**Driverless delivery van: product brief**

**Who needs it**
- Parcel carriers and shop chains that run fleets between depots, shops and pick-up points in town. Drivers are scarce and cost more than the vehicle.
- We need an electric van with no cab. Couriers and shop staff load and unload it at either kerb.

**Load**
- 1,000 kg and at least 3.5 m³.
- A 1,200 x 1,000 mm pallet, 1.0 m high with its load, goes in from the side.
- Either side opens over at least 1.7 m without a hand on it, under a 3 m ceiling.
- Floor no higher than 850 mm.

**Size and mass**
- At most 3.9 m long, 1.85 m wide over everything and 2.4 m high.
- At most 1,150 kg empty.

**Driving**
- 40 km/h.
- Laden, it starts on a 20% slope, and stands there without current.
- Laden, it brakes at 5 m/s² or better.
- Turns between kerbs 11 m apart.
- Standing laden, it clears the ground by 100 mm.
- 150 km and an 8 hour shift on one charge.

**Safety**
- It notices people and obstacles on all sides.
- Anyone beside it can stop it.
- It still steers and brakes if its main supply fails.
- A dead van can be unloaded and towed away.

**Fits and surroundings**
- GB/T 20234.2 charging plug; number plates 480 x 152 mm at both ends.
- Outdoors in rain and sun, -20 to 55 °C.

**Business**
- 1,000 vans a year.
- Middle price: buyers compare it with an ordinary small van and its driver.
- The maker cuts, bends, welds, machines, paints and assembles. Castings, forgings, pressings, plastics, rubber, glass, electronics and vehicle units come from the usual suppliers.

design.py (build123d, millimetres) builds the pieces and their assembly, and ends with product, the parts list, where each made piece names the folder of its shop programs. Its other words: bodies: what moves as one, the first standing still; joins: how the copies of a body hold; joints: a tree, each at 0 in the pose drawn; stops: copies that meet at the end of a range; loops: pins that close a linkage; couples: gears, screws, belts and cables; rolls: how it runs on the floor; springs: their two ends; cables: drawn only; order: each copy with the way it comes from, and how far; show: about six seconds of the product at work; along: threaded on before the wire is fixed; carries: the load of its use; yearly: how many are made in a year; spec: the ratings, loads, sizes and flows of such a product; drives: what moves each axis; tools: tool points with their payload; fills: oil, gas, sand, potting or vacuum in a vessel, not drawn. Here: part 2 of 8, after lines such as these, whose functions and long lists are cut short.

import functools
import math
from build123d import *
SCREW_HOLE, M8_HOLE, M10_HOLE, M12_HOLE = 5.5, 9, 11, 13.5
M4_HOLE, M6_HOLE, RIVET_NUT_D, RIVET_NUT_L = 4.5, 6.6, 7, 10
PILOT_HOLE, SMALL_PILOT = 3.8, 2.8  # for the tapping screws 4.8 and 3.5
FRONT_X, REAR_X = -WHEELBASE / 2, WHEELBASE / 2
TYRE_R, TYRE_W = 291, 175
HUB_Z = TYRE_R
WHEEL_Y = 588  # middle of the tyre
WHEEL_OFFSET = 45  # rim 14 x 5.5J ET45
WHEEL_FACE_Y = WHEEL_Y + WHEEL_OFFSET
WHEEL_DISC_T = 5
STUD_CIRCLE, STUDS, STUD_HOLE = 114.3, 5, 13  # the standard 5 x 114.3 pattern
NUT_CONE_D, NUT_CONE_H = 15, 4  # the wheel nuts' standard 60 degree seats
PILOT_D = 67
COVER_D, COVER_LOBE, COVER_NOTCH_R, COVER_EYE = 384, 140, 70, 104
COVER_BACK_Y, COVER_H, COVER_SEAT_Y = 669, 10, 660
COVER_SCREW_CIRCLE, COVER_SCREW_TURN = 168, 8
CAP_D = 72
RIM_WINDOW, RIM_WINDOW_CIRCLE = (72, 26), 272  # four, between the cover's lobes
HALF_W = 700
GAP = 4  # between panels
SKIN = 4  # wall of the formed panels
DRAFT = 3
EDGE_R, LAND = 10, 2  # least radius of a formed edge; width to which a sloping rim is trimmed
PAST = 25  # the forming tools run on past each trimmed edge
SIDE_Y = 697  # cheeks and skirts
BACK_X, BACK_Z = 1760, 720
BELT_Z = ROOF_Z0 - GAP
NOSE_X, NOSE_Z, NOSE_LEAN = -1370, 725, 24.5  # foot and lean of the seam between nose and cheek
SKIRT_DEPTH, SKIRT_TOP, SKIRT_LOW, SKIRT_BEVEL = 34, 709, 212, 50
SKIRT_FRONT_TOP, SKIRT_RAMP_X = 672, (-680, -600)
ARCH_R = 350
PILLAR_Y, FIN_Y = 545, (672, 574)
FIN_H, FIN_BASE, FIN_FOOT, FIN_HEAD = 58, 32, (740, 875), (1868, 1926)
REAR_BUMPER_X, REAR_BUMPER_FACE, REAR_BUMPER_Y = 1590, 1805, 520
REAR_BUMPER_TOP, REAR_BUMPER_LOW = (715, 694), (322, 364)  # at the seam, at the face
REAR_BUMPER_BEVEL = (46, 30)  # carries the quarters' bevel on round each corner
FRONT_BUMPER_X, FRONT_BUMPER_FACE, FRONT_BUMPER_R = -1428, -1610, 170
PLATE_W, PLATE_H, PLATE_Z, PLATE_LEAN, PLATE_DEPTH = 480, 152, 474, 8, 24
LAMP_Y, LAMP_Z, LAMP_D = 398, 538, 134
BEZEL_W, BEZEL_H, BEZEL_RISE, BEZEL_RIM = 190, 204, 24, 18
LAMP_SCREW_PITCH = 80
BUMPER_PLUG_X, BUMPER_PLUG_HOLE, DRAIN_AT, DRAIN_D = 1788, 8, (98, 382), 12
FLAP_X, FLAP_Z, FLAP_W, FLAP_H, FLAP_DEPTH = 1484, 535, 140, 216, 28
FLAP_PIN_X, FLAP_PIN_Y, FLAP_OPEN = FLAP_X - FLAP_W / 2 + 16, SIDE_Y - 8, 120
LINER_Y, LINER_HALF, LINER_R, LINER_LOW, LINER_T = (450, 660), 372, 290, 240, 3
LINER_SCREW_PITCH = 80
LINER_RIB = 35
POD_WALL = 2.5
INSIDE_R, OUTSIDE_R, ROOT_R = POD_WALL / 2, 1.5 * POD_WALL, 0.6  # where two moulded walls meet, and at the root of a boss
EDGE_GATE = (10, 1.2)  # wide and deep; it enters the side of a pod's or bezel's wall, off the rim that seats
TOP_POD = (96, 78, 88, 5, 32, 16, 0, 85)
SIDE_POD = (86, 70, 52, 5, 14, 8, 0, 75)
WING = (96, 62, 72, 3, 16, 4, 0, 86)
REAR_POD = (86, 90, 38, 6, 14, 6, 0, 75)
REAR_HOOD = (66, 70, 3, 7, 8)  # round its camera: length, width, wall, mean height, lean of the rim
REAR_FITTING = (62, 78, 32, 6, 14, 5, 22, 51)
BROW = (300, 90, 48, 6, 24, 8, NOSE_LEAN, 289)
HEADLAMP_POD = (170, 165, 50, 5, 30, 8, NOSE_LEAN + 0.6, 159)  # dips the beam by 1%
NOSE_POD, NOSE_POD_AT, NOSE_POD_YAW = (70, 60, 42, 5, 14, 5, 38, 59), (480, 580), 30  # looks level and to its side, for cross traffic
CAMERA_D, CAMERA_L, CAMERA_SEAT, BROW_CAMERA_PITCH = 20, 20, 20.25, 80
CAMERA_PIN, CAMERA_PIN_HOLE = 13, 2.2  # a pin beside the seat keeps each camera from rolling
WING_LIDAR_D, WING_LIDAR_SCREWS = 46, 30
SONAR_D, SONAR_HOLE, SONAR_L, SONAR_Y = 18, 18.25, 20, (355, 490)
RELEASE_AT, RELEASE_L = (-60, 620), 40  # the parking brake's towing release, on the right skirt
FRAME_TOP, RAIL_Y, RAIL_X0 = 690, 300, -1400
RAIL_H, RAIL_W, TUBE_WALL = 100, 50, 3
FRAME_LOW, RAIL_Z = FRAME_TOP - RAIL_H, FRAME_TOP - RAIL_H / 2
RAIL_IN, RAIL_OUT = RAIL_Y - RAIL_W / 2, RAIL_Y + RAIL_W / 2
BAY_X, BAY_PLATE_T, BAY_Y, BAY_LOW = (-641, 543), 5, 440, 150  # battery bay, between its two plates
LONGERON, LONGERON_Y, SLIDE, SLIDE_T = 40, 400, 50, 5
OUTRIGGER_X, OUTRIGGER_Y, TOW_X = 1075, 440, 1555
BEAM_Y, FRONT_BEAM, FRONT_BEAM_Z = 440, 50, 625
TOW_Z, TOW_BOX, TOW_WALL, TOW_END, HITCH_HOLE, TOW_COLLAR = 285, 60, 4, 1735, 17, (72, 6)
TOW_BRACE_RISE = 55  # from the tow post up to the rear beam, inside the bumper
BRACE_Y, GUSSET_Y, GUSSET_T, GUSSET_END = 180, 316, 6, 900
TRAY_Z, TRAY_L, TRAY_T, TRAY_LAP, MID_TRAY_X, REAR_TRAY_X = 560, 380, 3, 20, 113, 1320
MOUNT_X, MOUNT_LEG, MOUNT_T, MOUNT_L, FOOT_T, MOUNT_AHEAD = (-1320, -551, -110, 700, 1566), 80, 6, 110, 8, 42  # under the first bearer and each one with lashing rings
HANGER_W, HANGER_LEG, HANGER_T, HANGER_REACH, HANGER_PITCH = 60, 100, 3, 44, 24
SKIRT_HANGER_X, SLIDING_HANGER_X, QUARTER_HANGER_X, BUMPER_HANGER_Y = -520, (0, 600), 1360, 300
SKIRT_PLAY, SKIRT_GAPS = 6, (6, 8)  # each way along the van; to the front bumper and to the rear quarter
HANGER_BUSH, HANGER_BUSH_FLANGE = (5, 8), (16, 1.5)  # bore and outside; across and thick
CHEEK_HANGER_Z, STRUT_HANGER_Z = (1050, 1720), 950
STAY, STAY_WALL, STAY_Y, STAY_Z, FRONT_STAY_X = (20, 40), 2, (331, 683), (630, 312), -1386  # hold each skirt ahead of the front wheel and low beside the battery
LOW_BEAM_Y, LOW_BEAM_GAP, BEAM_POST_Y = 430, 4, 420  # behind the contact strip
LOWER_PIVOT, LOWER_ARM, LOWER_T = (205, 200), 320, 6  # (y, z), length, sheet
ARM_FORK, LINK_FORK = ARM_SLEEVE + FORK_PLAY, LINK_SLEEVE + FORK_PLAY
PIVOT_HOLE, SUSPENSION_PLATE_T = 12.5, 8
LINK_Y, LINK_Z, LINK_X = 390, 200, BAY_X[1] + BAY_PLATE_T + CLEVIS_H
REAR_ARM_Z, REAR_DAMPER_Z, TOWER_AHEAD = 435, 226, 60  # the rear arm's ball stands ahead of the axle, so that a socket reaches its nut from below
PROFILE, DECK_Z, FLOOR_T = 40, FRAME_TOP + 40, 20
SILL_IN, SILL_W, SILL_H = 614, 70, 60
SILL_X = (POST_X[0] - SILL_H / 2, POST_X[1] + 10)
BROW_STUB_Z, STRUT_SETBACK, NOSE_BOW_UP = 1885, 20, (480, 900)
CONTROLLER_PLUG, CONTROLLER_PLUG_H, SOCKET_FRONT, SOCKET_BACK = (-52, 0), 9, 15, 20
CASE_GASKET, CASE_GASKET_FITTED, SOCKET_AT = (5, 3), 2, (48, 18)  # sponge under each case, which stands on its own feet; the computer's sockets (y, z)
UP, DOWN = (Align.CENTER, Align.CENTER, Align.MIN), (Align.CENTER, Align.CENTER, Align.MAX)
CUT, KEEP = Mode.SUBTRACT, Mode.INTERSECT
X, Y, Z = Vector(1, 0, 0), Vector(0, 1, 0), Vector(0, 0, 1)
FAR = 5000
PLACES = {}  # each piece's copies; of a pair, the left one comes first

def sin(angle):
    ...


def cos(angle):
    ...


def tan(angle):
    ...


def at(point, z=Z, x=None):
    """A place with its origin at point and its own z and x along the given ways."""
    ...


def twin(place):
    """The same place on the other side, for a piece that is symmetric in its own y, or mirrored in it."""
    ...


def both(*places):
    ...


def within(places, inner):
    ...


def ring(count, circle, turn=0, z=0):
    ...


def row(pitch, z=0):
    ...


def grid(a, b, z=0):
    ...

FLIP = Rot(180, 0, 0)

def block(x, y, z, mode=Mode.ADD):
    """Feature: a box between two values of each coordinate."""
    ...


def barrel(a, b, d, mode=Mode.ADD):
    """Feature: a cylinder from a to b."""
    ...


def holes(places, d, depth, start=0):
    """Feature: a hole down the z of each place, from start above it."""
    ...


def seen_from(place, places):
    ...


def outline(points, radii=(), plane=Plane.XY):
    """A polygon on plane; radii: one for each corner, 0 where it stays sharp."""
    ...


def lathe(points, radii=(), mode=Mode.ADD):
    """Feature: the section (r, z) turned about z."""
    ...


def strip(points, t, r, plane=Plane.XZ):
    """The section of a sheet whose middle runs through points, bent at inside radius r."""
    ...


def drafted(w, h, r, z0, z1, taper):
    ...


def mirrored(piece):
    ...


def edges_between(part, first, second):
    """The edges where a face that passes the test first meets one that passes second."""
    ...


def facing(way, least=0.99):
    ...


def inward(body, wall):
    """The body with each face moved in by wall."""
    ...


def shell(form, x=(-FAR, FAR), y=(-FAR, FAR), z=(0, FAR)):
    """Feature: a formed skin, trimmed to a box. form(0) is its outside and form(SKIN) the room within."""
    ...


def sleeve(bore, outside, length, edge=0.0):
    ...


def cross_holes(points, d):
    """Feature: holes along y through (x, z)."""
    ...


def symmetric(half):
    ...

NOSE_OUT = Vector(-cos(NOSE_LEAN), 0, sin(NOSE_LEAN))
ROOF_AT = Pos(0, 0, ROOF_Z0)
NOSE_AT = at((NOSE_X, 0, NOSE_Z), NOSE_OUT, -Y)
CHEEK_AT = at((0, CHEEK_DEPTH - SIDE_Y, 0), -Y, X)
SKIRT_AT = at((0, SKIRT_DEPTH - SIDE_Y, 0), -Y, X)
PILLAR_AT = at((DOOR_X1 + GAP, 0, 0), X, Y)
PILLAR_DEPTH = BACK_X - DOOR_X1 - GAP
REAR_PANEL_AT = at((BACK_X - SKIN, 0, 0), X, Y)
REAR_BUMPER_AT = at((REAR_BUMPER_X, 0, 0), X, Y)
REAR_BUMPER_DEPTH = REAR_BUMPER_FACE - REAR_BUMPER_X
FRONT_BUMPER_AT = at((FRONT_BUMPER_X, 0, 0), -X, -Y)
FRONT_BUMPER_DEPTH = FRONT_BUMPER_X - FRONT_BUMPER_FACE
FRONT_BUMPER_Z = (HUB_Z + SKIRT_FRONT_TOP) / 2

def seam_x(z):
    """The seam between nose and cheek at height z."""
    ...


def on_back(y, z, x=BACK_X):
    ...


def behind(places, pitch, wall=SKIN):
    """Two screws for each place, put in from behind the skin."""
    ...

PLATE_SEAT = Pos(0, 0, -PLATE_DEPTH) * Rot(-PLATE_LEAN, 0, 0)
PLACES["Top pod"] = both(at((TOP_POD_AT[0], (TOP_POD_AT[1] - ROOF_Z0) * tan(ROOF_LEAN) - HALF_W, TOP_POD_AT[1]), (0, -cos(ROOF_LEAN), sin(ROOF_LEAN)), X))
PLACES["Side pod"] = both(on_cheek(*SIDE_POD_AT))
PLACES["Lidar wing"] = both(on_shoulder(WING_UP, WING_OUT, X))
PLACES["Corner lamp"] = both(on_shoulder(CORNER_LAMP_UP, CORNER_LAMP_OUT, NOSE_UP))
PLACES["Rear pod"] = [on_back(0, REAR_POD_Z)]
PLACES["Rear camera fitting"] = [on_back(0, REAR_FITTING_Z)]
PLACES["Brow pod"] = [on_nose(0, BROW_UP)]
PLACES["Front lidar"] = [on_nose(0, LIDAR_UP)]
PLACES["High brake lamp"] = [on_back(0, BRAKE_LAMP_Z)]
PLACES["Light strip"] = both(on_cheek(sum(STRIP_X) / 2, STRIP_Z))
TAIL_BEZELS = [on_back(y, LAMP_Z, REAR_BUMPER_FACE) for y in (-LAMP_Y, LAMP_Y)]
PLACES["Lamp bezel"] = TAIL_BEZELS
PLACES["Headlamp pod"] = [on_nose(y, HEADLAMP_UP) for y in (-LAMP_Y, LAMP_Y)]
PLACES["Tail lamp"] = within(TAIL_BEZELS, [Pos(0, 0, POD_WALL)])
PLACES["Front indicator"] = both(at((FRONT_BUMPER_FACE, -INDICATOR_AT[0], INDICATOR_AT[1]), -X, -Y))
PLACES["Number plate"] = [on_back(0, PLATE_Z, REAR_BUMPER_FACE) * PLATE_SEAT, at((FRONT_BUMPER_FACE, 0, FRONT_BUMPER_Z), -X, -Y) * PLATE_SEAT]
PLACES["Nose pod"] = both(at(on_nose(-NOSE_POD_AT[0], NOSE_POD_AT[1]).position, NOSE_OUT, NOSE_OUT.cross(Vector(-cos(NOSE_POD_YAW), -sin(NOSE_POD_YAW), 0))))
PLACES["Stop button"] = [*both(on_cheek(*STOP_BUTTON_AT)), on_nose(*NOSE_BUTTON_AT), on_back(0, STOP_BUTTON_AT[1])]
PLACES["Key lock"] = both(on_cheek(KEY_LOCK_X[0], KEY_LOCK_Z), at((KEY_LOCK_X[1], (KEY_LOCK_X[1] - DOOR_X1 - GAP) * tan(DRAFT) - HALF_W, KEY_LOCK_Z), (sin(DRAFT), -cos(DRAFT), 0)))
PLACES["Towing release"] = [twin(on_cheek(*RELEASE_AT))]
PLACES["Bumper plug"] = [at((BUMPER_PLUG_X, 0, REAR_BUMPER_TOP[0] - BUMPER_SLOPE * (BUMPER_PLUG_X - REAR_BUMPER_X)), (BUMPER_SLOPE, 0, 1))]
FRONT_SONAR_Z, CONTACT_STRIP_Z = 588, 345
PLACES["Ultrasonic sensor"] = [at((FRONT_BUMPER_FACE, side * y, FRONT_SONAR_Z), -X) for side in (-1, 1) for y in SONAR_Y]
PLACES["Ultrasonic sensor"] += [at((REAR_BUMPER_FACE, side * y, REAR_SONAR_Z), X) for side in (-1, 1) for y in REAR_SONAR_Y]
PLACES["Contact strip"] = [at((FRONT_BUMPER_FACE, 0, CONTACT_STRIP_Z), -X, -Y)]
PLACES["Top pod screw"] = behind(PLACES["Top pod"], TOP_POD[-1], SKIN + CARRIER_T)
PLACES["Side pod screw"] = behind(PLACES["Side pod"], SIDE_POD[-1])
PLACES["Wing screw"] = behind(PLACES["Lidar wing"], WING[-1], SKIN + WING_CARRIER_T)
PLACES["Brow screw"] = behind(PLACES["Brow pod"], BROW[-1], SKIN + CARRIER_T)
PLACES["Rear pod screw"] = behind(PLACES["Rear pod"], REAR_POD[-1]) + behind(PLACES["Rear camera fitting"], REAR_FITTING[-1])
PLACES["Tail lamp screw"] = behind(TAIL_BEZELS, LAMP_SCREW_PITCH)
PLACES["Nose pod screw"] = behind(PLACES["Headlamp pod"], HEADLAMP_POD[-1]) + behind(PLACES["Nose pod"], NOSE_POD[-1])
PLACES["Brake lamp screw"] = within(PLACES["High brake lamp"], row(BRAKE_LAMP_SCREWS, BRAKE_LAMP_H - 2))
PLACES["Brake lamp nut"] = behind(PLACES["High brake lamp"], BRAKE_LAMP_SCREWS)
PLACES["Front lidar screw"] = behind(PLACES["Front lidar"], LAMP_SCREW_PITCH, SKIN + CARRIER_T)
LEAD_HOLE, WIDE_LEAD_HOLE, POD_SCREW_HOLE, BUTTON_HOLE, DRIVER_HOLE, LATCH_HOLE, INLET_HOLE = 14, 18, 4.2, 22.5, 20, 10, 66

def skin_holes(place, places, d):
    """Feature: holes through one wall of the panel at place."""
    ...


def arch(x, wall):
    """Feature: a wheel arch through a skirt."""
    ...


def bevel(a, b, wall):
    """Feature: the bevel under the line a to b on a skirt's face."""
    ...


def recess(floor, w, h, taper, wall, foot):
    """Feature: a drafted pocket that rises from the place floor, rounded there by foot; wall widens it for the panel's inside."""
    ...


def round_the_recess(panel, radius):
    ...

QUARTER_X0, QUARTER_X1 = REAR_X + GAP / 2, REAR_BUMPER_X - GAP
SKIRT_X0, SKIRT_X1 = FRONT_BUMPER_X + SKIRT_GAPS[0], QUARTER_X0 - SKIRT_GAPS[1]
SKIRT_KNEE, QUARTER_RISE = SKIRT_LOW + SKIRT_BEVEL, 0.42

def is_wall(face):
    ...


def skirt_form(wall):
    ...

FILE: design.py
def make_left_skirt():
    with BuildPart() as skirt:
        shell(skirt_form, (SKIRT_X0, SKIRT_X1), (SKIRT_LOW + LAND, SKIRT_TOP))
    return skirt.part


def make_right_skirt():
    with BuildPart() as skirt:
        add(mirrored(make_left_skirt()))
        skin_holes(twin(SKIRT_AT), PLACES["Towing release"], BUTTON_HOLE)
    return skirt.part


@functools.cache
def quarter_form(wall, pocket=True):
    x0, x1, knee = QUARTER_X0 - PAST, QUARTER_X1 + PAST, SKIRT_KNEE + 20
    with BuildPart() as quarter:
        block((x0 + wall, x1 - wall), (SKIRT_LOW - 3 * PAST, SKIRT_TOP + PAST - wall), (wall - PAST, SKIRT_DEPTH - wall))
        bevel((REAR_X, knee - QUARTER_RISE * ARCH_R), (x1 + 200, knee + QUARTER_RISE * (x1 + 200 - REAR_X - ARCH_R)), wall)
        arch(REAR_X, wall)
        fillet(edges_between(quarter, facing(Z), lambda f: not is_wall(f)), 30 - wall)
        fillet(edges_between(quarter, lambda f: f.geom_type == GeomType.CONE, lambda f: f.normal_at().Z > 0.3), EDGE_R - wall)
        if pocket:  # for the charging inlet, behind the flap
            narrower = 2 * FLAP_DEPTH * tan(DRAFT)
            recess(Pos(FLAP_X, FLAP_Z, SKIRT_DEPTH - FLAP_DEPTH), FLAP_W - narrower, FLAP_H - narrower, DRAFT, wall, 4)
            round_the_recess(quarter, 5 - wall)
    return quarter.part


INLET_X, INLET_Z, INLET_FLANGE, INLET_PITCH, INLET_GASKET_T = FLAP_X + 14, FLAP_Z + 20, 78, 64, 1.5
INLET_BRACKET_W, INLET_BRACKET_T, INLET_BRACKET_PITCH, INLET_BRACKET_Y = 110, 5, 86, 630  # takes the plug's force into the sill
PLACES["Inlet gasket"] = [SKIRT_AT * Pos(INLET_X, INLET_Z, SKIRT_DEPTH - FLAP_DEPTH)]
PLACES["Inlet bracket"] = within(PLACES["Inlet gasket"], [Pos(0, 0, -SKIN)])
PLACES["Inlet bracket screw"] = [Pos(INLET_X, -INLET_BRACKET_Y, FRAME_TOP - INLET_BRACKET_T) * screw * FLIP for screw in row(INLET_BRACKET_PITCH)]
PLACES["Sill nut"] = within(PLACES["Inlet bracket screw"], [Pos(0, 0, -INLET_BRACKET_T)])
PLACES["Socket seal"] = [SKIRT_AT * Pos(FLAP_X - 5, FLAP_Z - 62, SKIRT_DEPTH - FLAP_DEPTH)]
PLACES["Jump socket"] = within(PLACES["Socket seal"], [Pos(0, 0, INLET_GASKET_T)])  # revives a flat 12 V battery
PLACES["Charge inlet"] = within(PLACES["Inlet gasket"], [Pos(0, 0, INLET_GASKET_T)])
PLACES["Inlet screw"] = within(PLACES["Charge inlet"], grid(INLET_PITCH, INLET_PITCH, 3))
PLACES["Inlet nut"] = within(PLACES["Inlet gasket"], within(grid(INLET_PITCH, INLET_PITCH, -SKIN - INLET_BRACKET_T), [FLIP]))
PLACES["Push latch"] = [SKIRT_AT * Pos(FLAP_X + 45, FLAP_Z - 70, SKIRT_DEPTH - FLAP_DEPTH)]
FLAP_PIN_L, FLAP_PIN_D, FLAP_PIN_HOLE = FLAP_H + 20, 4, 4.3
INLET_D, INLET_SPAN, PLUG_CHAMBER = 64, (-65, 14), (56.5, 40)  # the barrel passes through the panel, and takes the GB/T 20234.2 plug's whole nose
PLACES["Flap pin"] = [Pos(FLAP_PIN_X, -FLAP_PIN_Y, FLAP_Z - FLAP_PIN_L / 2)]


def make_left_rear_quarter():
    with BuildPart() as quarter:
        shell(quarter_form, (QUARTER_X0, QUARTER_X1), (0, SKIRT_TOP))
        skin_holes(SKIRT_AT, PLACES["Inlet gasket"], INLET_HOLE)
        holes(seen_from(SKIRT_AT, PLACES["Inlet screw"]), M4_HOLE, 12)
        skin_holes(SKIRT_AT, PLACES["Push latch"], LATCH_HOLE)
        skin_holes(SKIRT_AT, PLACES["Socket seal"], BUTTON_HOLE)
        holes(seen_from(SKIRT_AT, PLACES["Flap pin"]), FLAP_PIN_HOLE, 0, FLAP_PIN_L)
    return quarter.part


def make_right_rear_quarter():
    with BuildPart() as quarter:
        shell(functools.partial(quarter_form, pocket=False), (QUARTER_X0, QUARTER_X1), (0, SKIRT_TOP))
    return mirrored(quarter.part)


@functools.cache
def pillar_form(wall):
    corner = PILLAR_DEPTH * tan(DRAFT) - HALF_W
    with BuildPart() as pillar:
        plan = [(-HALF_W - PAST * tan(DRAFT), -PAST), (3 * PAST - PILLAR_Y, -PAST), (3 * PAST - PILLAR_Y, PILLAR_DEPTH), (corner, PILLAR_DEPTH)]
        extrude(outline(plan, (0, 0, 0, 12), Plane.XZ.offset(PAST - BACK_Z)), BELT_Z - BACK_Z + 2 * PAST, dir=Y)
    whole = inward(pillar.part, wall)
    for y in FIN_Y:
        root, crest, lean = PILLAR_DEPTH - 12, PILLAR_DEPTH + FIN_H, 6
        with BuildPart() as fin:
            foot, head = [(a, b, 12 / FIN_H * (b - a)) for a, b in (FIN_FOOT, FIN_HEAD)]
            extrude(outline([(foot[0] - foot[2], root), (head[1] + head[2], root), (head[0], crest), (foot[1], crest)], (0, 0, 40, 80), Plane.YZ), FAR, both=True)
            extrude(outline([(side * (FIN_BASE / 2 - (z - PILLAR_DEPTH) * tan(lean)) - y, z) for side, z in ((-1, root), (1, root), (1, crest + 1), (-1, crest + 1))], plane=Plane.XZ), FAR, both=True, mode=KEEP)
            fillet(edges_between(fin, lambda f: abs(f.normal_at().X) > 0.9, lambda f: f.normal_at().Z > 0), EDGE_R)
        whole += inward(fin.part, wall)
    return whole


def make_left_rear_pillar():
    with BuildPart() as pillar:
        shell(pillar_form, (-FAR, -PILLAR_Y), (BACK_Z, BELT_Z))
        skin_holes(PILLAR_AT, PLACES["Key lock"][1:2], BUTTON_HOLE)
    return pillar.part


def make_right_rear_pillar():
    return mirrored(make_left_rear_pillar())


def make_rear_panel():
    with BuildPart() as panel:
        block((GAP - PILLAR_Y, PILLAR_Y - GAP), (BACK_Z, BELT_Z), (0, SKIN))
        skin_holes(REAR_PANEL_AT, PLACES["Rear pod"] + PLACES["Rear camera fitting"] + PLACES["High brake lamp"], LEAD_HOLE)
        skin_holes(REAR_PANEL_AT, PLACES["Rear pod screw"], POD_SCREW_HOLE)
        skin_holes(REAR_PANEL_AT, PLACES["Stop button"][3:], BUTTON_HOLE)
        skin_holes(REAR_PANEL_AT, PLACES["Brake lamp nut"], M4_HOLE)
    return panel.part


def with_plate_recess(body, z, depth, wall):
    """A bumper's form with the leaning recess for a 480 wide number plate."""
    with BuildPart() as bumper:
        add(inward(body, wall))
        recess(Pos(0, z, depth) * PLATE_SEAT, PLATE_W + 10, PLATE_H + 10, 30, wall, 5)
        round_the_recess(bumper, EDGE_R - wall)
    return bumper.part


@functools.cache
def rear_bumper_form(wall):
    depth, knee = REAR_BUMPER_DEPTH, 16
    with BuildPart() as bumper:
        half = [(SIDE_Y + PAST * tan(DRAFT), -PAST), (SIDE_Y - knee * tan(DRAFT), knee), (REAR_BUMPER_Y, depth)]
        extrude(outline(half + [(-y, z) for y, z in half[::-1]], (0, 30, 24, 24, 30, 0), Plane.XZ), FAR, both=True)
        low, top = [[(a - (b - a) * PAST / depth, -PAST), (b, depth)] for a, b in (REAR_BUMPER_LOW, REAR_BUMPER_TOP)]
        extrude(outline([low[0], *top, low[1]], plane=Plane.YZ), FAR, both=True, mode=KEEP)
        fillet(edges_between(bumper, facing(Y, 0.9), lambda f: not facing(-Z)(f)), EDGE_R + 2)
        fillet(edges_between(bumper, facing(-Y, 0.9), lambda f: not facing(-Z)(f)), 14)
        for side in (-1, 1):
            a, b = [Vector(side * y, foot + high, z) for (y, z), foot, high in zip(half[1:], REAR_BUMPER_LOW, REAR_BUMPER_BEVEL)]
            cut = Plane(at(a, b - a, Vector(side * (b.Z - a.Z), 0, abs(b.X - a.X)).normalized() - Y)).x_dir
            split(bisect_by=Plane(at(a, cut)), keep=Keep.BOTTOM)
            fillet(edges_between(bumper, facing(cut), lambda f: not facing(-Z)(f)), EDGE_R)
    return with_plate_recess(bumper.part, PLATE_Z, depth, wall)


def driver_holes(place, screws, z):
    """Feature: holes in a bumper's floor, near height z, through which a driver reaches its screws."""
    holes(seen_from(place, [Pos(s.position.X, s.position.Y, z + 40) for s in screws]), DRIVER_HOLE, 80)


def make_rear_bumper():
    with BuildPart() as bumper:
        shell(rear_bumper_form)
        skin_holes(REAR_BUMPER_AT, TAIL_BEZELS, LEAD_HOLE)
        skin_holes(REAR_BUMPER_AT, PLACES["Tail lamp screw"], SCREW_HOLE)
        skin_holes(REAR_BUMPER_AT, PLACES["Ultrasonic sensor"][4:], SONAR_HOLE)
        skin_holes(REAR_BUMPER_AT, PLACES["Bumper plug"], BUMPER_PLUG_HOLE)
        holes(seen_from(REAR_BUMPER_AT, [on_back(side * DRAIN_AT[0], DRAIN_AT[1], REAR_BUMPER_FACE) for side in (-1, 1)]), DRAIN_D, 20, 1)
        driver_holes(REAR_BUMPER_AT, PLACES["Bumper screw"][4:], REAR_BUMPER_LOW[1])
    return bumper.part


@functools.cache
def front_bumper_form(wall):
    depth, half = FRONT_BUMPER_DEPTH, (SKIRT_FRONT_TOP - HUB_Z) / 2
    levels = ((-1, -PAST), (1, -PAST), (1, depth), (-1, depth))
    with BuildPart() as bumper:
        extrude(outline([(y * (SIDE_Y - z * tan(DRAFT)), z) for y, z in levels], (0, 0, FRONT_BUMPER_R, FRONT_BUMPER_R), Plane.XZ), FAR, both=True)
        extrude(outline([(FRONT_BUMPER_Z + side * (half - z * tan(DRAFT)), z) for side, z in levels], plane=Plane.YZ), FAR, both=True, mode=KEEP)
        fillet(edges_between(bumper, facing(Y, 0.9), lambda f: not facing(-Z)(f)), EDGE_R + 2)
        fillet(edges_between(bumper, facing(-Y, 0.9), lambda f: not facing(-Z)(f)), 20)
    return with_plate_recess(bumper.part, FRONT_BUMPER_Z, depth, wall)


CONTACT_STRIP_L = 960
CONTACT_LEAD = Pos(-CONTACT_STRIP_L / 2 + 30, 0, 0)


def make_front_bumper():
    with BuildPart() as bumper:
        shell(front_bumper_form)
        skin_holes(FRONT_BUMPER_AT, PLACES["Ultrasonic sensor"][:4], SONAR_HOLE)
        skin_holes(FRONT_BUMPER_AT, [PLACES["Contact strip"][0] * CONTACT_LEAD, *PLACES["Front indicator"]], LEAD_HOLE)
        driver_holes(FRONT_BUMPER_AT, PLACES["Bumper screw"][:4], HUB_Z)
    return bumper.part


PLACES["Roof cap"], PLACES["Nose"], PLACES["Rear panel"] = [ROOF_AT], [NOSE_AT], [REAR_PANEL_AT]
PLACES["Rear bumper"], PLACES["Front bumper"] = [REAR_BUMPER_AT], [FRONT_BUMPER_AT]
for panel, place in (("cheek", CHEEK_AT), ("skirt", SKIRT_AT), ("rear quarter", SKIRT_AT), ("rear pillar", PILLAR_AT)):
    PLACES[f"Left {panel}"], PLACES[f"Right {panel}"] = [place], [twin(place)]


# ======== Pods, lamps and sensors ========

def pod_end(size):
    return Pos(0, 0, size[2]) * Rot(size[6], 0, 0)


def pod_form(size, wall):
    length, width, height, taper, corner, edge, lean, _ = size
    with BuildPart() as pod:
        with BuildSketch():
            RectangleRounded(length - 2 * wall, width - 2 * wall, corner - wall)
        extrude(amount=height + width / 2 * tan(lean) + 1, taper=taper)
        split(bisect_by=Plane(pod_end(size)).offset(-wall), keep=Keep.BOTTOM)
        fillet(pod.faces().filter_by(facing(Z, 0.7))[0].edges(), edge - wall)
    return pod.part


def screw_port():
    """A rib that stands on a wall toward +x, and the slotted hole in it; both run on below the rim, for a foot."""
    depth, low = 48, -CASE_GASKET_FITTED
    with BuildPart() as port:
        with Locations((0, 0, low)):
            Cone(SMALL_PILOT / 2, SMALL_PILOT / 2 - depth * tan(0.5), depth, align=UP)
        add(Pos(-4, 0, 0) * drafted(8, 2.2, 0.6, low, low + depth, 0.5))
    return Pos(5, 0, 0) * drafted(16, 6, 2, low, 100, -0.5), port.part


def pod_ends(size):
    return [Rot(0, 0, turn) * Pos(size[-1] / 2, 0, 0) for turn in (0, 180)]


def gate_land(width):
    """Feature: the upright land at the foot of a drafted wall, to which the gate is cut flush"""
    block((-EDGE_GATE[0] / 2, EDGE_GATE[0] / 2), (-width / 2, (POD_WALL - width) / 2), (0, EDGE_GATE[1]))


def pod(size, seats=(), d=CAMERA_SEAT, outside=None):
    """Feature: a moulded cup with a screw port on each end wall, and holes at seats."""
    ends = pod_ends(size)
    rib, port = screw_port()
    add(outside or pod_form(size, 0))
    add(pod_form(size, POD_WALL), mode=CUT)
    gate_land(size[1])
    add([end * rib & pod_form(size, POD_WALL / 2) for end in ends])
    add([end * port & pod_form(size, POD_WALL) for end in ends], mode=CUT)
    if seats:
        holes(seats, d, POD_WALL + 0.5, 1)
    if seats and d == CAMERA_SEAT:
        holes(within(seats, [Pos(CAMERA_PIN, 0, 0)]), CAMERA_PIN_HOLE, POD_WALL + 0.5, 1)


def single_pod(size):
    with BuildPart() as part:
        pod(size, [pod_end(size)])
    return part.part


def make_top_pod():
    return single_pod(TOP_POD)


def make_side_pod():
    return single_pod(SIDE_POD)


def hooded_form():
    """The rear pod's outside, with the hood round its camera."""
    length, width, wall, high, lean = REAR_HOOD
    foot = REAR_POD[2] - 1
    with BuildPart() as form:
        add(drafted(length, width, 8, foot, foot + 3 * high, 2))
        add(drafted(length - 2 * wall, width - 2 * wall, 8 - wall, foot, foot + 3 * high, -2), mode=CUT)
        split(bisect_by=Plane(Pos(0, 0, REAR_POD[2] + high) * Rot(lean, 0, 0)), keep=Keep.BOTTOM)
        add(pod_form(REAR_POD, 0))
        fillet(form.edges(Select.NEW).filter_by_position(Axis.Z, REAR_POD[2] - 0.1, REAR_POD[2] + 0.1), INSIDE_R)
    return form.part


def make_rear_pod():
    with BuildPart() as part:
        pod(REAR_POD, [pod_end(REAR_POD)], outside=hooded_form())
    return part.part


def make_rear_camera_fitting():
    return single_pod(REAR_FITTING)


BROW_SEATS = [pod_end(BROW) * Pos(k * BROW_CAMERA_PITCH, 0, 0) for k in (-1, 0, 1)]


def make_brow_pod():
    with BuildPart() as brow:
        pod(BROW, BROW_SEATS)
    return brow.part


def make_nose_pod():
    return single_pod(NOSE_POD)


def make_headlamp_pod():
    with BuildPart() as wedge:
        pod(HEADLAMP_POD, [pod_end(HEADLAMP_POD)], LEAD_HOLE)
        holes(within([pod_end(HEADLAMP_POD)], row(LAMP_SCREW_PITCH)), SCREW_HOLE, POD_WALL + 0.5, 1)
    return wedge.part


def make_lidar_wing():
    with BuildPart() as wing:
        pod(WING, [pod_end(WING)], LEAD_HOLE)
        holes(row(WING_LIDAR_SCREWS, WING[2]), 3.4, POD_WALL)
    return wing.part


PLACES["Corner lidar"] = within(PLACES["Lidar wing"], [pod_end(WING)])
PLACES["Lidar screw"] = behind(PLACES["Corner lidar"], WING_LIDAR_SCREWS, POD_WALL)
CAMERA_PODS = (("Top pod", TOP_POD), ("Side pod", SIDE_POD), ("Rear pod", REAR_POD), ("Rear camera fitting", REAR_FITTING))
PLACES["Camera"] = [place * pod_end(size) for name, size in CAMERA_PODS for place in PLACES[name]] + within(PLACES["Brow pod"], BROW_SEATS) + within(PLACES["Nose pod"], [pod_end(NOSE_POD)])
PLACES["Headlamp"] = within(PLACES["Headlamp pod"], [pod_end(HEADLAMP_POD)])
PLACES["Headlamp screw"] = behind(PLACES["Headlamp"], LAMP_SCREW_PITCH, POD_WALL)
BEZEL_TAPER = 6


def bezel_well(wall):
    inset = 2 * (BEZEL_RIM + BEZEL_RISE * tan(BEZEL_TAPER) - wall)
    with BuildPart() as well:
        add(drafted(BEZEL_W - inset, BEZEL_H - inset, 10 + wall, POD_WALL - wall, BEZEL_RISE, -BEZEL_TAPER))
        fillet(well.faces().sort_by(Axis.Z)[0].edges(), INSIDE_R + wall)
    return well.part


def bezel_form(wall):
    with BuildPart() as bezel:
        add(drafted(BEZEL_W - 2 * wall, BEZEL_H - 2 * wall, 26 - wall, 0, BEZEL_RISE - wall, BEZEL_TAPER))
        fillet(bezel.faces().sort_by(Axis.Z)[-1].edges(), 6 - wall)
        add(bezel_well(wall), mode=CUT)
        fillet(bezel.faces().filter_by(facing(Z)).sort_by(Axis.Z)[-1].inner_wires()[0].edges(), OUTSIDE_R - wall)
    return bezel.part


def make_lamp_bezel():
    with BuildPart() as bezel:
        add(bezel_form(0))
        add(bezel_form(POD_WALL), mode=CUT)
        gate_land(BEZEL_H)
        holes([Pos()], LEAD_HOLE, 0, POD_WALL)
        holes(row(LAMP_SCREW_PITCH), SCREW_HOLE, 0, POD_WALL)
    return bezel.part


def round_lamp():
    r = LAMP_D / 2
    with BuildPart() as lamp:
        lathe([(0, 0), (r, 0), (r, 22), (r - 20, 32), (r - 22, 31), (r - 24, 34), (0, 36)], (0, 0, 12))
        holes(row(LAMP_SCREW_PITCH), 5, 0, 13)
    return lamp.part


def bar_lamp(length, width, height, screws=0):
    with BuildPart() as lamp:
        with BuildSketch():
            RectangleRounded(length, width, width / 4)
        extrude(amount=height)
        fillet(lamp.faces().sort_by(Axis.Z)[-1].edges(), min(height, width / 2) / 3)
        if screws:
            holes(row(screws, height), M4_HOLE, height)
            holes(row(screws, height), 9, 2)
    return lamp.part


def flush_sensor(d, length):
    """A camera or an ultrasonic sensor, with a rim that lies on the panel."""
    with BuildPart() as sensor:
        lathe([(0, 1), (d / 4, 1), (d / 4 + 1, 2), (d / 2 + 1, 2), (d / 2 + 2, 1), (d / 2 + 2, 0), (d / 2, 0), (d / 2, -length), (0, -length)])
    return sensor.part


def camera():
    with BuildPart() as part:
        add(flush_sensor(CAMERA_D, CAMERA_L))
        block((CAMERA_D / 2, CAMERA_PIN + 1.5), (-1.5, 1.5), (0, 1))
        barrel((CAMERA_PIN, 0, 0), (CAMERA_PIN, 0, -POD_WALL), CAMERA_PIN_HOLE - 0.2)
    return part.part


def corner_lidar():
    r = WING_LIDAR_D / 2
    with BuildPart() as lidar:
        lathe([(0, 0), (r, 0), (r, 22), (r - 1, 22), (r - 1, 50), (0, 50)], (0, 0, 0, 0, r - 2))
        holes(row(WING_LIDAR_SCREWS), 3, 0, 8)
    return lidar.part


def front_lidar():
    with BuildPart() as lidar:
        plate_w, rise = 70, 62
        extrude(outline([(-plate_w / 2, 0), (plate_w / 2, 0), (plate_w / 2 - rise * tan(NOSE_LEAN), rise), (-plate_w / 2, rise - 20)], (0, 0, 5, 5), Plane.YZ), 68, both=True)
        holes(row(LAMP_SCREW_PITCH), 5, 0, 11)
    return lidar.part


def number_plate():
    with BuildPart() as sign:
        with BuildSketch():
            RectangleRounded(PLATE_W, PLATE_H, 8)
        extrude(amount=1.2)
    return sign.part


def contact_strip():
    with BuildPart() as edge:
        extrude(outline([(-15, 0), (15, 0), (13, 30), (-13, 30)], (0, 0, 11, 11), Plane.YZ), CONTACT_STRIP_L / 2, both=True)
    return edge.part


def stop_button():  # 22 mm, with its two contact blocks
    with BuildPart() as button:
        lathe([(0, 39), (20, 39), (20, 20), (9, 20), (9, 11), (14.75, 11), (14.75, 0), (11, 0), (11, -13), (10, -13), (10, -47), (0, -47)], (0, 9, 1.5))
    return button.part


PLACES["Stop button nut"] = within(PLACES["Stop button"], [Pos(0, 0, -SKIN) * FLIP])
PLACES["Charge flap"] = [at((FLAP_PIN_X, -FLAP_PIN_Y, FLAP_Z), Y, X)]
FLAP_T, FLAP_OUT, FLAP_HALF, FLAP_WASHER_T = 3, SIDE_Y - FLAP_PIN_Y, FLAP_H / 2 - 1.6, 0.8
PLACES["Flap washer"] = [at((FLAP_PIN_X, -FLAP_PIN_Y, FLAP_Z + side * (FLAP_HALF - 0.35)), side * Z, X) for side in (-1, 1)]
PLACES["Flap pin ring"] = [at((FLAP_PIN_X, -FLAP_PIN_Y, FLAP_Z + side * (FLAP_HALF - 4.5)), -side * Z, X) for side in (-1, 1)]
KEEPER_T = 1
PLACES["Flap keeper"] = within(PLACES["Push latch"], [Pos(0, 0, FLAP_DEPTH - FLAP_T - KEEPER_T)])


def flap_blank():
    """z points into the van; the hinge's axis is y."""
    with BuildPart() as flap:
        with BuildSketch(Plane.XY.offset(-FLAP_OUT)):
            with Locations((FLAP_X - FLAP_PIN_X, 0)):
                RectangleRounded(FLAP_W - 2 * GAP, 2 * FLAP_HALF, 11)
        extrude(amount=FLAP_T, taper=1)
        for side in (-1, 1):  # knuckles
            with BuildSketch(Plane.XY.offset(FLAP_T - FLAP_OUT)):
                with Locations((1.5, side * (FLAP_HALF - 2.4))):
                    Rectangle(10.5, 4)
            extrude(amount=FLAP_OUT - FLAP_T + 4.5, taper=1)
    return flap.part


def make_charge_flap():
    with BuildPart() as flap:
        add(flap_blank())
        cross_holes([(0, 0)], FLAP_PIN_D + 0.2)
    return flap.part


def make_flap_pin():
    return sleeve(0, FLAP_PIN_D, FLAP_PIN_L)


def charge_inlet():  # GB/T 20234.2, seven pins
    with BuildPart() as inlet:
        with BuildSketch():
            RectangleRounded(INLET_FLANGE, INLET_FLANGE, 6)
        extrude(amount=3)
        (back, mouth), floor = INLET_SPAN, INLET_SPAN[1] - PLUG_CHAMBER[1]
        barrel((0, 0, back), (0, 0, mouth), INLET_D)
        block((-6, 6), (INLET_D / 2 - 2, INLET_D / 2 + 4), (mouth - 5, mouth))  # the plug's latch hooks behind it
        holes([Pos(0, 0, mouth)], *PLUG_CHAMBER)
        with Locations(Pos(0, 0, floor), *ring(6, 32, z=floor)):
            Cylinder(3, 28, align=UP)
        holes(grid(INLET_PITCH, INLET_PITCH, 3), M4_HOLE, 3)
    return inlet.part


def make_inlet_bracket():
    t, place = INLET_BRACKET_T, PLACES["Inlet bracket"][0]
    top, reach = FRAME_TOP - INLET_Z - t / 2, SIDE_Y - FLAP_DEPTH - SKIN - SILL_IN
    with BuildPart() as bracket:
        extrude(strip([(-INLET_BRACKET_W / 2, -t / 2), (top, -t / 2), (top, -reach)], t, t + 1, Plane.YZ), INLET_BRACKET_W / 2, both=True)
        holes([Pos()], INLET_HOLE, t)
        holes(grid(INLET_PITCH, INLET_PITCH), M4_HOLE, t)
        holes(seen_from(place, PLACES["Inlet bracket screw"]), SCREW_HOLE, t + 1)
    return bracket.part


def panel_unit(front=SOCKET_FRONT, back=SOCKET_BACK):
    """A socket or a lock for a 22 mm hole, held by a nut behind the panel"""
    with BuildPart() as unit:
        lathe([(0, front), (10, front), (10, 3), (14, 3), (14, 0), (11, 0), (11, -12), (10, -12), (10, -back), (0, -back)])
    return unit.part

def towing_release():
    with BuildPart() as handle:
        add(panel_unit(10, RELEASE_L))
        lathe([(0, 10), (17, 10), (17, 17), (0, 17)], (0, 2, 3))
    return handle.part


def socket_seal():
    with BuildPart() as seal:
        lathe([(11, 0), (14, 0), (14, INLET_GASKET_T), (11, INLET_GASKET_T)])
    return seal.part


def inlet_gasket():
    with BuildPart() as gasket:
        with BuildSketch():
            RectangleRounded(INLET_FLANGE, INLET_FLANGE, 6)
            Circle(INLET_HOLE / 2, mode=Mode.SUBTRACT)
        extrude(amount=INLET_GASKET_T)
        holes(grid(INLET_PITCH, INLET_PITCH, INLET_GASKET_T), M4_HOLE, INLET_GASKET_T)
    return gasket.part


def push_latch():
    with BuildPart() as latch:
        lathe([(0, FLAP_DEPTH - FLAP_T - KEEPER_T), (4, FLAP_DEPTH - FLAP_T - KEEPER_T), (4, 1.3), (5.8, 1.3), (5.8, 0.3), (4.95, 0.3), (4.95, -4.2), (5.4, -4.2), (4.95, -8), (4.95, -39), (0, -39)])
    return latch.part


# ======== Wheels ========

CORNERS = [at((x, 0, HUB_Z), side * Y, X) for x in (FRONT_X, REAR_X) for side in (-1, 1)]  # front left, front right, rear left, rear right


def on_wheels(y, inner=(Pos(),), corners=CORNERS):
    return within([corner * Pos(0, 0, y) for corner in corners], inner)


RIM_R, RIM_HALF = 177.5, 70
PLACES["Tyre"] = on_wheels(WHEEL_Y)
PLACES["Wheel rim"] = on_wheels(WHEEL_Y)
PLACES["Wheel nut"] = on_wheels(WHEEL_FACE_Y + WHEEL_DISC_T, ring(STUDS, STUD_CIRCLE))
PLACES["Wheel cover"] = on_wheels(COVER_SEAT_Y)
COVER_SCREWS = ring(STUDS, COVER_SCREW_CIRCLE, 90 + COVER_SCREW_TURN)
PLACES["Cover screw"] = on_wheels(COVER_SEAT_Y + POD_WALL, COVER_SCREWS)
CAP_Y, PILOT_END_Y = WHEEL_FACE_Y + WHEEL_DISC_T + 2, 652
PLACES["Hub cap"] = on_wheels(CAP_Y)


def tyre():
    half, grooves, sipes = TYRE_W / 2, (-38, -13, 13, 38), 48
    outside = [(RIM_R, RIM_HALF), (RIM_R + 18, RIM_HALF), (RIM_R + 24, half - 7), (RIM_R + 62, half + 2), (TYRE_R, half - 9)]
    inside = [(TYRE_R - 14, half - 22), (RIM_R + 60, half - 6), (RIM_R + 20, RIM_HALF - 9), (RIM_R, RIM_HALF - 14)]
    section = outside + [(r, -z) for r, z in outside[::-1]] + [(r, -z) for r, z in inside[::-1]] + inside
    with BuildPart() as part:
        lathe(section, (0, 0, 0, 70, 24, 24, 70))
        for z in grooves:
            lathe([(TYRE_R - 7, z - 3), (TYRE_R + 1, z - 4), (TYRE_R + 1, z + 4), (TYRE_R - 7, z + 3)], mode=CUT)
        with Locations(*[Rot(0, 0, 360 * (k + 0.5) / sipes) * Pos(TYRE_R, 0, side * 64) for k in range(sipes) for side in (-1, 1)]):
            Box(12, 5, 36, mode=CUT)
    return part.part


def wheel_rim():
    seat, cover = WHEEL_OFFSET, COVER_SEAT_Y - WHEEL_Y
    outer = [(RIM_R + 17, RIM_HALF + 9), (RIM_R + 17, RIM_HALF), (RIM_R, RIM_HALF), (RIM_R, 48), (157, 38), (157, -20), (RIM_R, -46), (RIM_R, -RIM_HALF), (RIM_R + 17, -RIM_HALF), (RIM_R + 17, -RIM_HALF - 9)]
    inner = [(RIM_R + 14, -RIM_HALF - 9), (RIM_R + 14, -RIM_HALF - 3), (RIM_R - 3, -RIM_HALF - 3), (RIM_R - 3, -47), (154, -21), (154, 40), (RIM_R - 3, 50)]
    disc = [(RIM_R - 3, 55), (115, cover - WHEEL_DISC_T), (80, cover - WHEEL_DISC_T), (77, seat), (PILOT_D / 2, seat), (PILOT_D / 2, seat + WHEEL_DISC_T), (73, seat + WHEEL_DISC_T), (76, cover), (116, cover), (RIM_R - 3, 60)]
    with BuildPart() as rim:
        lathe(outer + inner + disc + [(RIM_R - 3, RIM_HALF + 3), (RIM_R + 14, RIM_HALF + 3), (RIM_R + 14, RIM_HALF + 9)])
        holes(ring(STUDS, STUD_CIRCLE, z=seat + WHEEL_DISC_T), NUT_CONE_D, WHEEL_DISC_T)
        with Locations(*ring(STUDS, STUD_CIRCLE, z=seat + WHEEL_DISC_T)):
            Cone(NUT_CONE_D / 2, NUT_CONE_D / 2 + NUT_CONE_H * tan(30), NUT_CONE_H, align=DOWN, mode=CUT)
        holes(within([Pos(0, 0, cover)], COVER_SCREWS), 6, WHEEL_DISC_T)
        with BuildSketch(Plane.XY.offset(cover)):
            with PolarLocations(RIM_WINDOW_CIRCLE / 2, 4, 45):
                SlotOverall(*RIM_WINDOW, rotation=90)
        extrude(amount=seat - cover, mode=CUT)
    return rim.part


COVER_BACK, COVER_FACE = COVER_BACK_Y - COVER_SEAT_Y, COVER_BACK_Y - COVER_SEAT_Y + COVER_H


def cover_form(wall):
    notch = COVER_LOBE / 2 + COVER_D / 2
    with BuildPart() as cover:
        with BuildSketch(Plane.XY.offset(COVER_BACK)) as shape:
            Circle(COVER_D / 2 - wall)
            with Locations(*grid(2 * notch, 2 * notch)):
                RectangleRounded(COVER_D + 2 * wall, COVER_D + 2 * wall, COVER_NOTCH_R + wall, mode=CUT)
            fillet(shape.vertices().filter_by(lambda v: abs(v.Y) > 1).sort_by_distance((0, 0, 0))[-8:], 10 - wall)
        extrude(amount=COVER_H - wall, taper=5)
        with Locations((0, 0, COVER_BACK)):
            Cone(COVER_EYE / 2 + wall, COVER_EYE / 2 + wall + 1, COVER_H, align=UP, mode=CUT)
        fillet(cover.faces().sort_by(Axis.Z)[-1].edges(), OUTSIDE_R - wall)
    return cover.part


def cover_wells():
    """The wells and holes for the five screws."""
    with BuildPart() as wells:
        add([place * Solid.make_cone(5.8, 6.4, COVER_FACE - POD_WALL, Plane.XY.offset(POD_WALL)) for place in COVER_SCREWS])
        add([place * Solid.make_cylinder(3.3, POD_WALL) for place in COVER_SCREWS])
    return wells.part


def make_wheel_cover():
    with BuildPart() as cover:
        add(cover_form(0))
        add(cover_form(POD_WALL), mode=CUT)
        with Locations(*COVER_SCREWS):
            Cone(7.6, 8.2, COVER_FACE - 1, align=UP)
        fillet(cover.edges(Select.NEW).filter_by(GeomType.CIRCLE), ROOT_R)
        add(cover_wells(), mode=CUT)
    return cover.part


CAP_H = COVER_BACK_Y + COVER_H - CAP_Y


def cap_room():
    grip, r = PILOT_END_Y - CAP_Y, PILOT_D / 2
    with BuildPart() as room:
        lathe([(0, 0), (r + 0.6, 0), (r, grip - 4), (r, grip - 1), (r - 0.8, grip), (r - 1.3, CAP_H - POD_WALL), (11, CAP_H - POD_WALL), (9, CAP_H - 2 * POD_WALL), (0, CAP_H - 2 * POD_WALL)],
              (0, 0, 0, 0, 0, INSIDE_R, INSIDE_R, OUTSIDE_R))
    return room.part


def cap_form():
    with BuildPart() as cap:
        lathe([(0, 0), (CAP_D / 2, 0), (CAP_D / 2 - 1.3, CAP_H), (10, CAP_H), (8, CAP_H - POD_WALL), (0, CAP_H - POD_WALL)], (0, 0, OUTSIDE_R, OUTSIDE_R, INSIDE_R))
    return cap.part


def make_hub_cap():
    with BuildPart() as cap:
        add(cap_form())
        add(cap_room(), mode=CUT)
    return cap.part


PLACES["Arch liner"] = both(*[at((x, -sum(LINER_Y) / 2, FRAME_TOP), Z, X) for x in (FRONT_X, REAR_X)])
PLACES["Liner rib"] = both(*[at((x, -LINER_Y[0] - SKIN / 2, FRAME_TOP), Z, X) for x in (FRONT_X, REAR_X)])
LINER_SCREWS = [Pos(0, side * LINER_SCREW_PITCH / 2, -LINER_T) * FLIP for side in (-1, 1)]
PLACES["Liner screw"] = within(PLACES["Arch liner"], LINER_SCREWS)


def liner_section(t, inside=0):
    half, top = LINER_HALF + LINER_T / 2 - inside - t / 2, -inside - t / 2
    return strip(symmetric([(half, LINER_LOW - FRAME_TOP), (half, top)]), t, LINER_R + LINER_T - inside - t)


def make_arch_liner():
    with BuildPart() as liner:
        extrude(liner_section(LINER_T), (LINER_Y[1] - LINER_Y[0]) / 2, both=True)
        holes(LINER_SCREWS, SCREW_HOLE, LINER_T + 1)
    return liner.part


def make_liner_rib():
    """Bonded on edge along the liner's inner rim, so that its legs keep off the tyre"""
    with BuildPart() as rib:
        extrude(liner_section(LINER_RIB, LINER_T), SKIN / 2, both=True)
    return rib.part


# ======== Frame: welded steel ========

PLATE_X = ARM_FORK / 2 + SUSPENSION_PLATE_T / 2  # of a wishbone's two plates from its middle
BAY_PLATE_X = (BAY_X[0] - BAY_PLATE_T / 2, BAY_X[1] + BAY_PLATE_T / 2)
REAR_ARM_X = REAR_X - TOWER_AHEAD - LOWER_ARM
CROSS_X = (RAIL_X0 + RAIL_W / 2, FRONT_X - PLATE_X, FRONT_X + PLATE_X, *BAY_PLATE_X, OUTRIGGER_X, TOW_X, REAR_ARM_X)
REAR_BEAM_X, FRONT_BEAM_X = REAR_BUMPER_FACE - SKIN - HANGER_REACH, FRONT_BUMPER_FACE + SKIN + HANGER_REACH
RAIL_L = REAR_BEAM_X - RAIL_W / 2 - RAIL_X0
CRASH_TUBE_L = RAIL_X0 - FRONT_BEAM_X - FRONT_BEAM / 2
PLACES["Side rail"] = both(at((RAIL_X0, -RAIL_Y, RAIL_Z), X, Z))
PLACES["Cross member"] = [at((x, -RAIL_IN, RAIL_Z), Y, Z) for x in CROSS_X]
PLACES["Outrigger"] = both(at((OUTRIGGER_X, -RAIL_OUT, RAIL_Z), -Y, Z))
PLACES["Outrigger cap"] = both(at((OUTRIGGER_X, -OUTRIGGER_Y, RAIL_Z), -Y, Z))
PLACES["Spring doubler"] = [*both(at((FRONT_X, -RAIL_OUT, RAIL_Z), -Y, Z)), *both(at((OUTRIGGER_X + RAIL_W / 2, -LINK_Y, RAIL_Z), X, Z))]
PLACES["Rear beam"] = [at((REAR_BEAM_X, -BEAM_Y, RAIL_Z), Y, Z)]
PLACES["Crash tube"] = both(at((RAIL_X0, FRONT_BEAM - RAIL_IN, FRONT_BEAM_Z), -X, Z))
PLACES["Front beam"] = [at((FRONT_BEAM_X, -BEAM_Y, FRONT_BEAM_Z), Y, Z)]
PLACES["Suspension plate"] = [at((FRONT_X + side * PLATE_X, 0, 0), Z, Y) for side in (-1, 1)]
PLACES["Bay plate"] = [at((x, 0, 0), Z, Y) for x in BAY_PLATE_X]
PLACES["Longeron"] = both(at((BAY_X[0], -LONGERON_Y, BAY_LOW + LONGERON / 2), X, Z))
PLACES["Battery slide"] = [at((BAY_X[0], BAY_Y, BAY_LOW + LONGERON), -Y, X), at((BAY_X[1], -BAY_Y, BAY_LOW + LONGERON), Y, -X)]
PLACES["Arm hanger"] = both(at((0, -PLATE_X, 0), Z, X))
PLACES["Hanger web"] = [at((REAR_ARM_X, 0, 0), Z, Y)]
PLACES["Front brace"], PLACES["Bay gusset"] = both(Pos(0, -BRACE_Y, 0)), both(Pos(0, -GUSSET_Y, 0))
PLACES["Tow post"] = [at((TOW_X, 0, TOW_Z + TOW_BOX / 2), Z, X)]
TOW_BRACE_L = (REAR_BEAM_X - TOW_X - RAIL_W) / cos(TOW_BRACE_RISE)
PLACES["Tow brace"] = [at((TOW_X + RAIL_W / 2, 0, RAIL_Z - TOW_BRACE_L * sin(TOW_BRACE_RISE)), (cos(TOW_BRACE_RISE), 0, sin(TOW_BRACE_RISE)), Z)]
PLACES["Tow receiver"] = [at((TOW_X - TOW_BOX / 2, 0, TOW_Z), X, Z)]
PLACES["Tow collar"] = [at((TOW_END - TOW_COLLAR[1], 0, TOW_Z), X, Z)]
PLACES["Mid tray"], PLACES["Rear tray"] = [Pos(MID_TRAY_X, 0, TRAY_Z)], [Pos(REAR_TRAY_X, 0, TRAY_Z)]
MOUNT_Y, MOUNT_Z = RAIL_OUT + MOUNT_LEG - 32, FRAME_TOP - FOOT_T
MOUNT_MIDDLE = MOUNT_AHEAD / 2
PLACES["Box mount"] = [at((x - MOUNT_MIDDLE - side * MOUNT_L / 2, side * RAIL_OUT, MOUNT_Z), side * X, -Z) for side in (-1, 1) for x in MOUNT_X]
PLACES["Box foot"] = both(*[Pos(x - MOUNT_MIDDLE, -MOUNT_Y, MOUNT_Z) for x in MOUNT_X])
FOOT_BOLT = Pos(MOUNT_MIDDLE - MOUNT_AHEAD, 0, FOOT_T)
PLACES["Box bolt"] = within(PLACES["Box foot"], [FOOT_BOLT])
PLACES["Box nut"] = within(PLACES["Box bolt"], [Pos(0, 0, -FOOT_T - MOUNT_T) * FLIP])

# A hanger's leg is bonded to the panel at x = 0; its flange lies under z = 0 and is screwed to the structure.
HANGER_SCREWS = [Pos(HANGER_REACH, side * HANGER_PITCH / 2, -HANGER_T) * FLIP for side in (-1, 1)]


def strut_back_x(z):
    return seam_x(z) + STRUT_SETBACK + PROFILE / cos(NOSE_LEAN)


def on_sill(x):
    return at((x, SKIN - SIDE_Y, FRAME_TOP), Z, Y)


def on_stay(x, z, way):
    return at(Vector(x, SKIN - SIDE_Y, z) + way * (STAY[0] / 2), -way, Y)


PLACES["Skirt hanger"] = both(on_sill(SKIRT_HANGER_X), on_sill(QUARTER_HANGER_X))
PLACES["Cheek hanger"] = both(*[at((SILL_X[0], SKIN - SIDE_Y, z), X, Y) for z in CHEEK_HANGER_Z], at((strut_back_x(STRUT_HANGER_Z), SKIN - SIDE_Y, STRUT_HANGER_Z), NOSE_OUT, Y))
PLACES["Bumper hanger"] = [*both(at((FRONT_BUMPER_FACE + SKIN, -BUMPER_HANGER_Y, FRONT_BEAM_Z - FRONT_BEAM / 2), Z, X)), *both(at((REAR_BUMPER_FACE - SKIN, -BUMPER_HANGER_Y, FRAME_LOW), Z, -X))]
PLACES["Quarter hanger"] = [at((INLET_X, SIDE_Y - SKIN, FRAME_TOP), Z, -Y)]
STAYS = ((FRONT_STAY_X, STAY_Z[0], -X), (BAY_X[0] - BAY_PLATE_T - STAY[0] / 2, STAY_Z[1], X), (BAY_X[1] + BAY_PLATE_T + STAY[0] / 2, STAY_Z[1], -X))  # x, z, the side of its hanger
PLACES["Skirt stay"] = both(*[at((x, -STAY_Y[0], z), -Y, way) for x, z, way in STAYS])
PLACES["Stay hanger"] = both(on_stay(*STAYS[1]))
# The sliding hangers' screws clamp only their flanged bushes. Under the sill a hanger slides along its slot; on a stay it floats along two longer bushes, the front one reaching back round its stay.
SLIDES, FLOATS = [on_sill(x) for x in SLIDING_HANGER_X], [on_stay(*STAYS[0]), on_stay(*STAYS[2])]
SLIDE_GRIP, FLOAT_GRIP = HANGER_T + 0.3, HANGER_T + 2 * SKIRT_PLAY
PLACES["Sliding hanger"] = both(*SLIDES, FLOATS[0] * Pos(0, 0, -SKIRT_PLAY - HANGER_T) * FLIP, FLOATS[1] * Pos(0, 0, -SKIRT_PLAY))
for name, places, grip in (("Slide", SLIDES, SLIDE_GRIP), ("Float", FLOATS, FLOAT_GRIP)):
    PLACES[f"{name} bush"] = within(within(both(*places), HANGER_SCREWS), [Pos(0, 0, -HANGER_T)])
    PLACES[f"{name} screw"] = within(PLACES[f"{name} bush"], [Pos(0, 0, grip + HANGER_BUSH_FLANGE[1])])
LOW_BEAM_X = FRONT_BUMPER_FACE + SKIN + LOW_BEAM_GAP + STAY[0] / 2
PLACES["Lower beam"] = [at((LOW_BEAM_X, -LOW_BEAM_Y, CONTACT_STRIP_Z), Y, X)]
PLACES["Beam post"] = both(at((LOW_BEAM_X + sum(STAY) / 2, -BEAM_POST_Y, CONTACT_STRIP_Z - STAY[1] / 2), Z, Y))
SOUNDER = (90, 42, 60)
PLACES["Sounder"] = [at((FRONT_BEAM_X + FRONT_BEAM / 2, 0, FRONT_BEAM_Z), X, Y)]
for panel in ("Skirt", "Stay", "Quarter", "Cheek", "Bumper"):
    PLACES[f"{panel} screw"] = within(PLACES[f"{panel} hanger"], HANGER_SCREWS)
PLACES["Bumper nut"] = within(PLACES["Bumper screw"], [Pos(0, 0, -HANGER_T)])


def hanger_blank():
    """Feature: a hanger's bent strip."""
    extrude(strip([(HANGER_T / 2, -HANGER_LEG), (HANGER_T / 2, -HANGER_T / 2), (HANGER_REACH + 16, -HANGER_T / 2)], HANGER_T, 4), HANGER_W / 2, both=True)


def make_hanger():
    with BuildPart() as hanger:
        hanger_blank()
        holes(HANGER_SCREWS, SCREW_HOLE, HANGER_T + 1)
    return hanger.part


def make_sliding_hanger():
    with BuildPart() as hanger:
        hanger_blank()
        with BuildSketch():
            with Locations((HANGER_REACH, 0)):
                SlotCenterToCenter(HANGER_PITCH + 2 * SKIRT_PLAY, HANGER_BUSH[1] + 0.5, rotation=90)
        extrude(amount=-HANGER_T, mode=CUT)
    return hanger.part


def hanger_bush(grip):
    (bore, outside), (flange, t) = HANGER_BUSH, HANGER_BUSH_FLANGE
    with BuildPart() as bush:
        lathe([(bore / 2, 0), (outside / 2, 0), (outside / 2, grip), (flange / 2, grip), (flange / 2, grip + t), (bore / 2, grip + t)])
    return bush.part
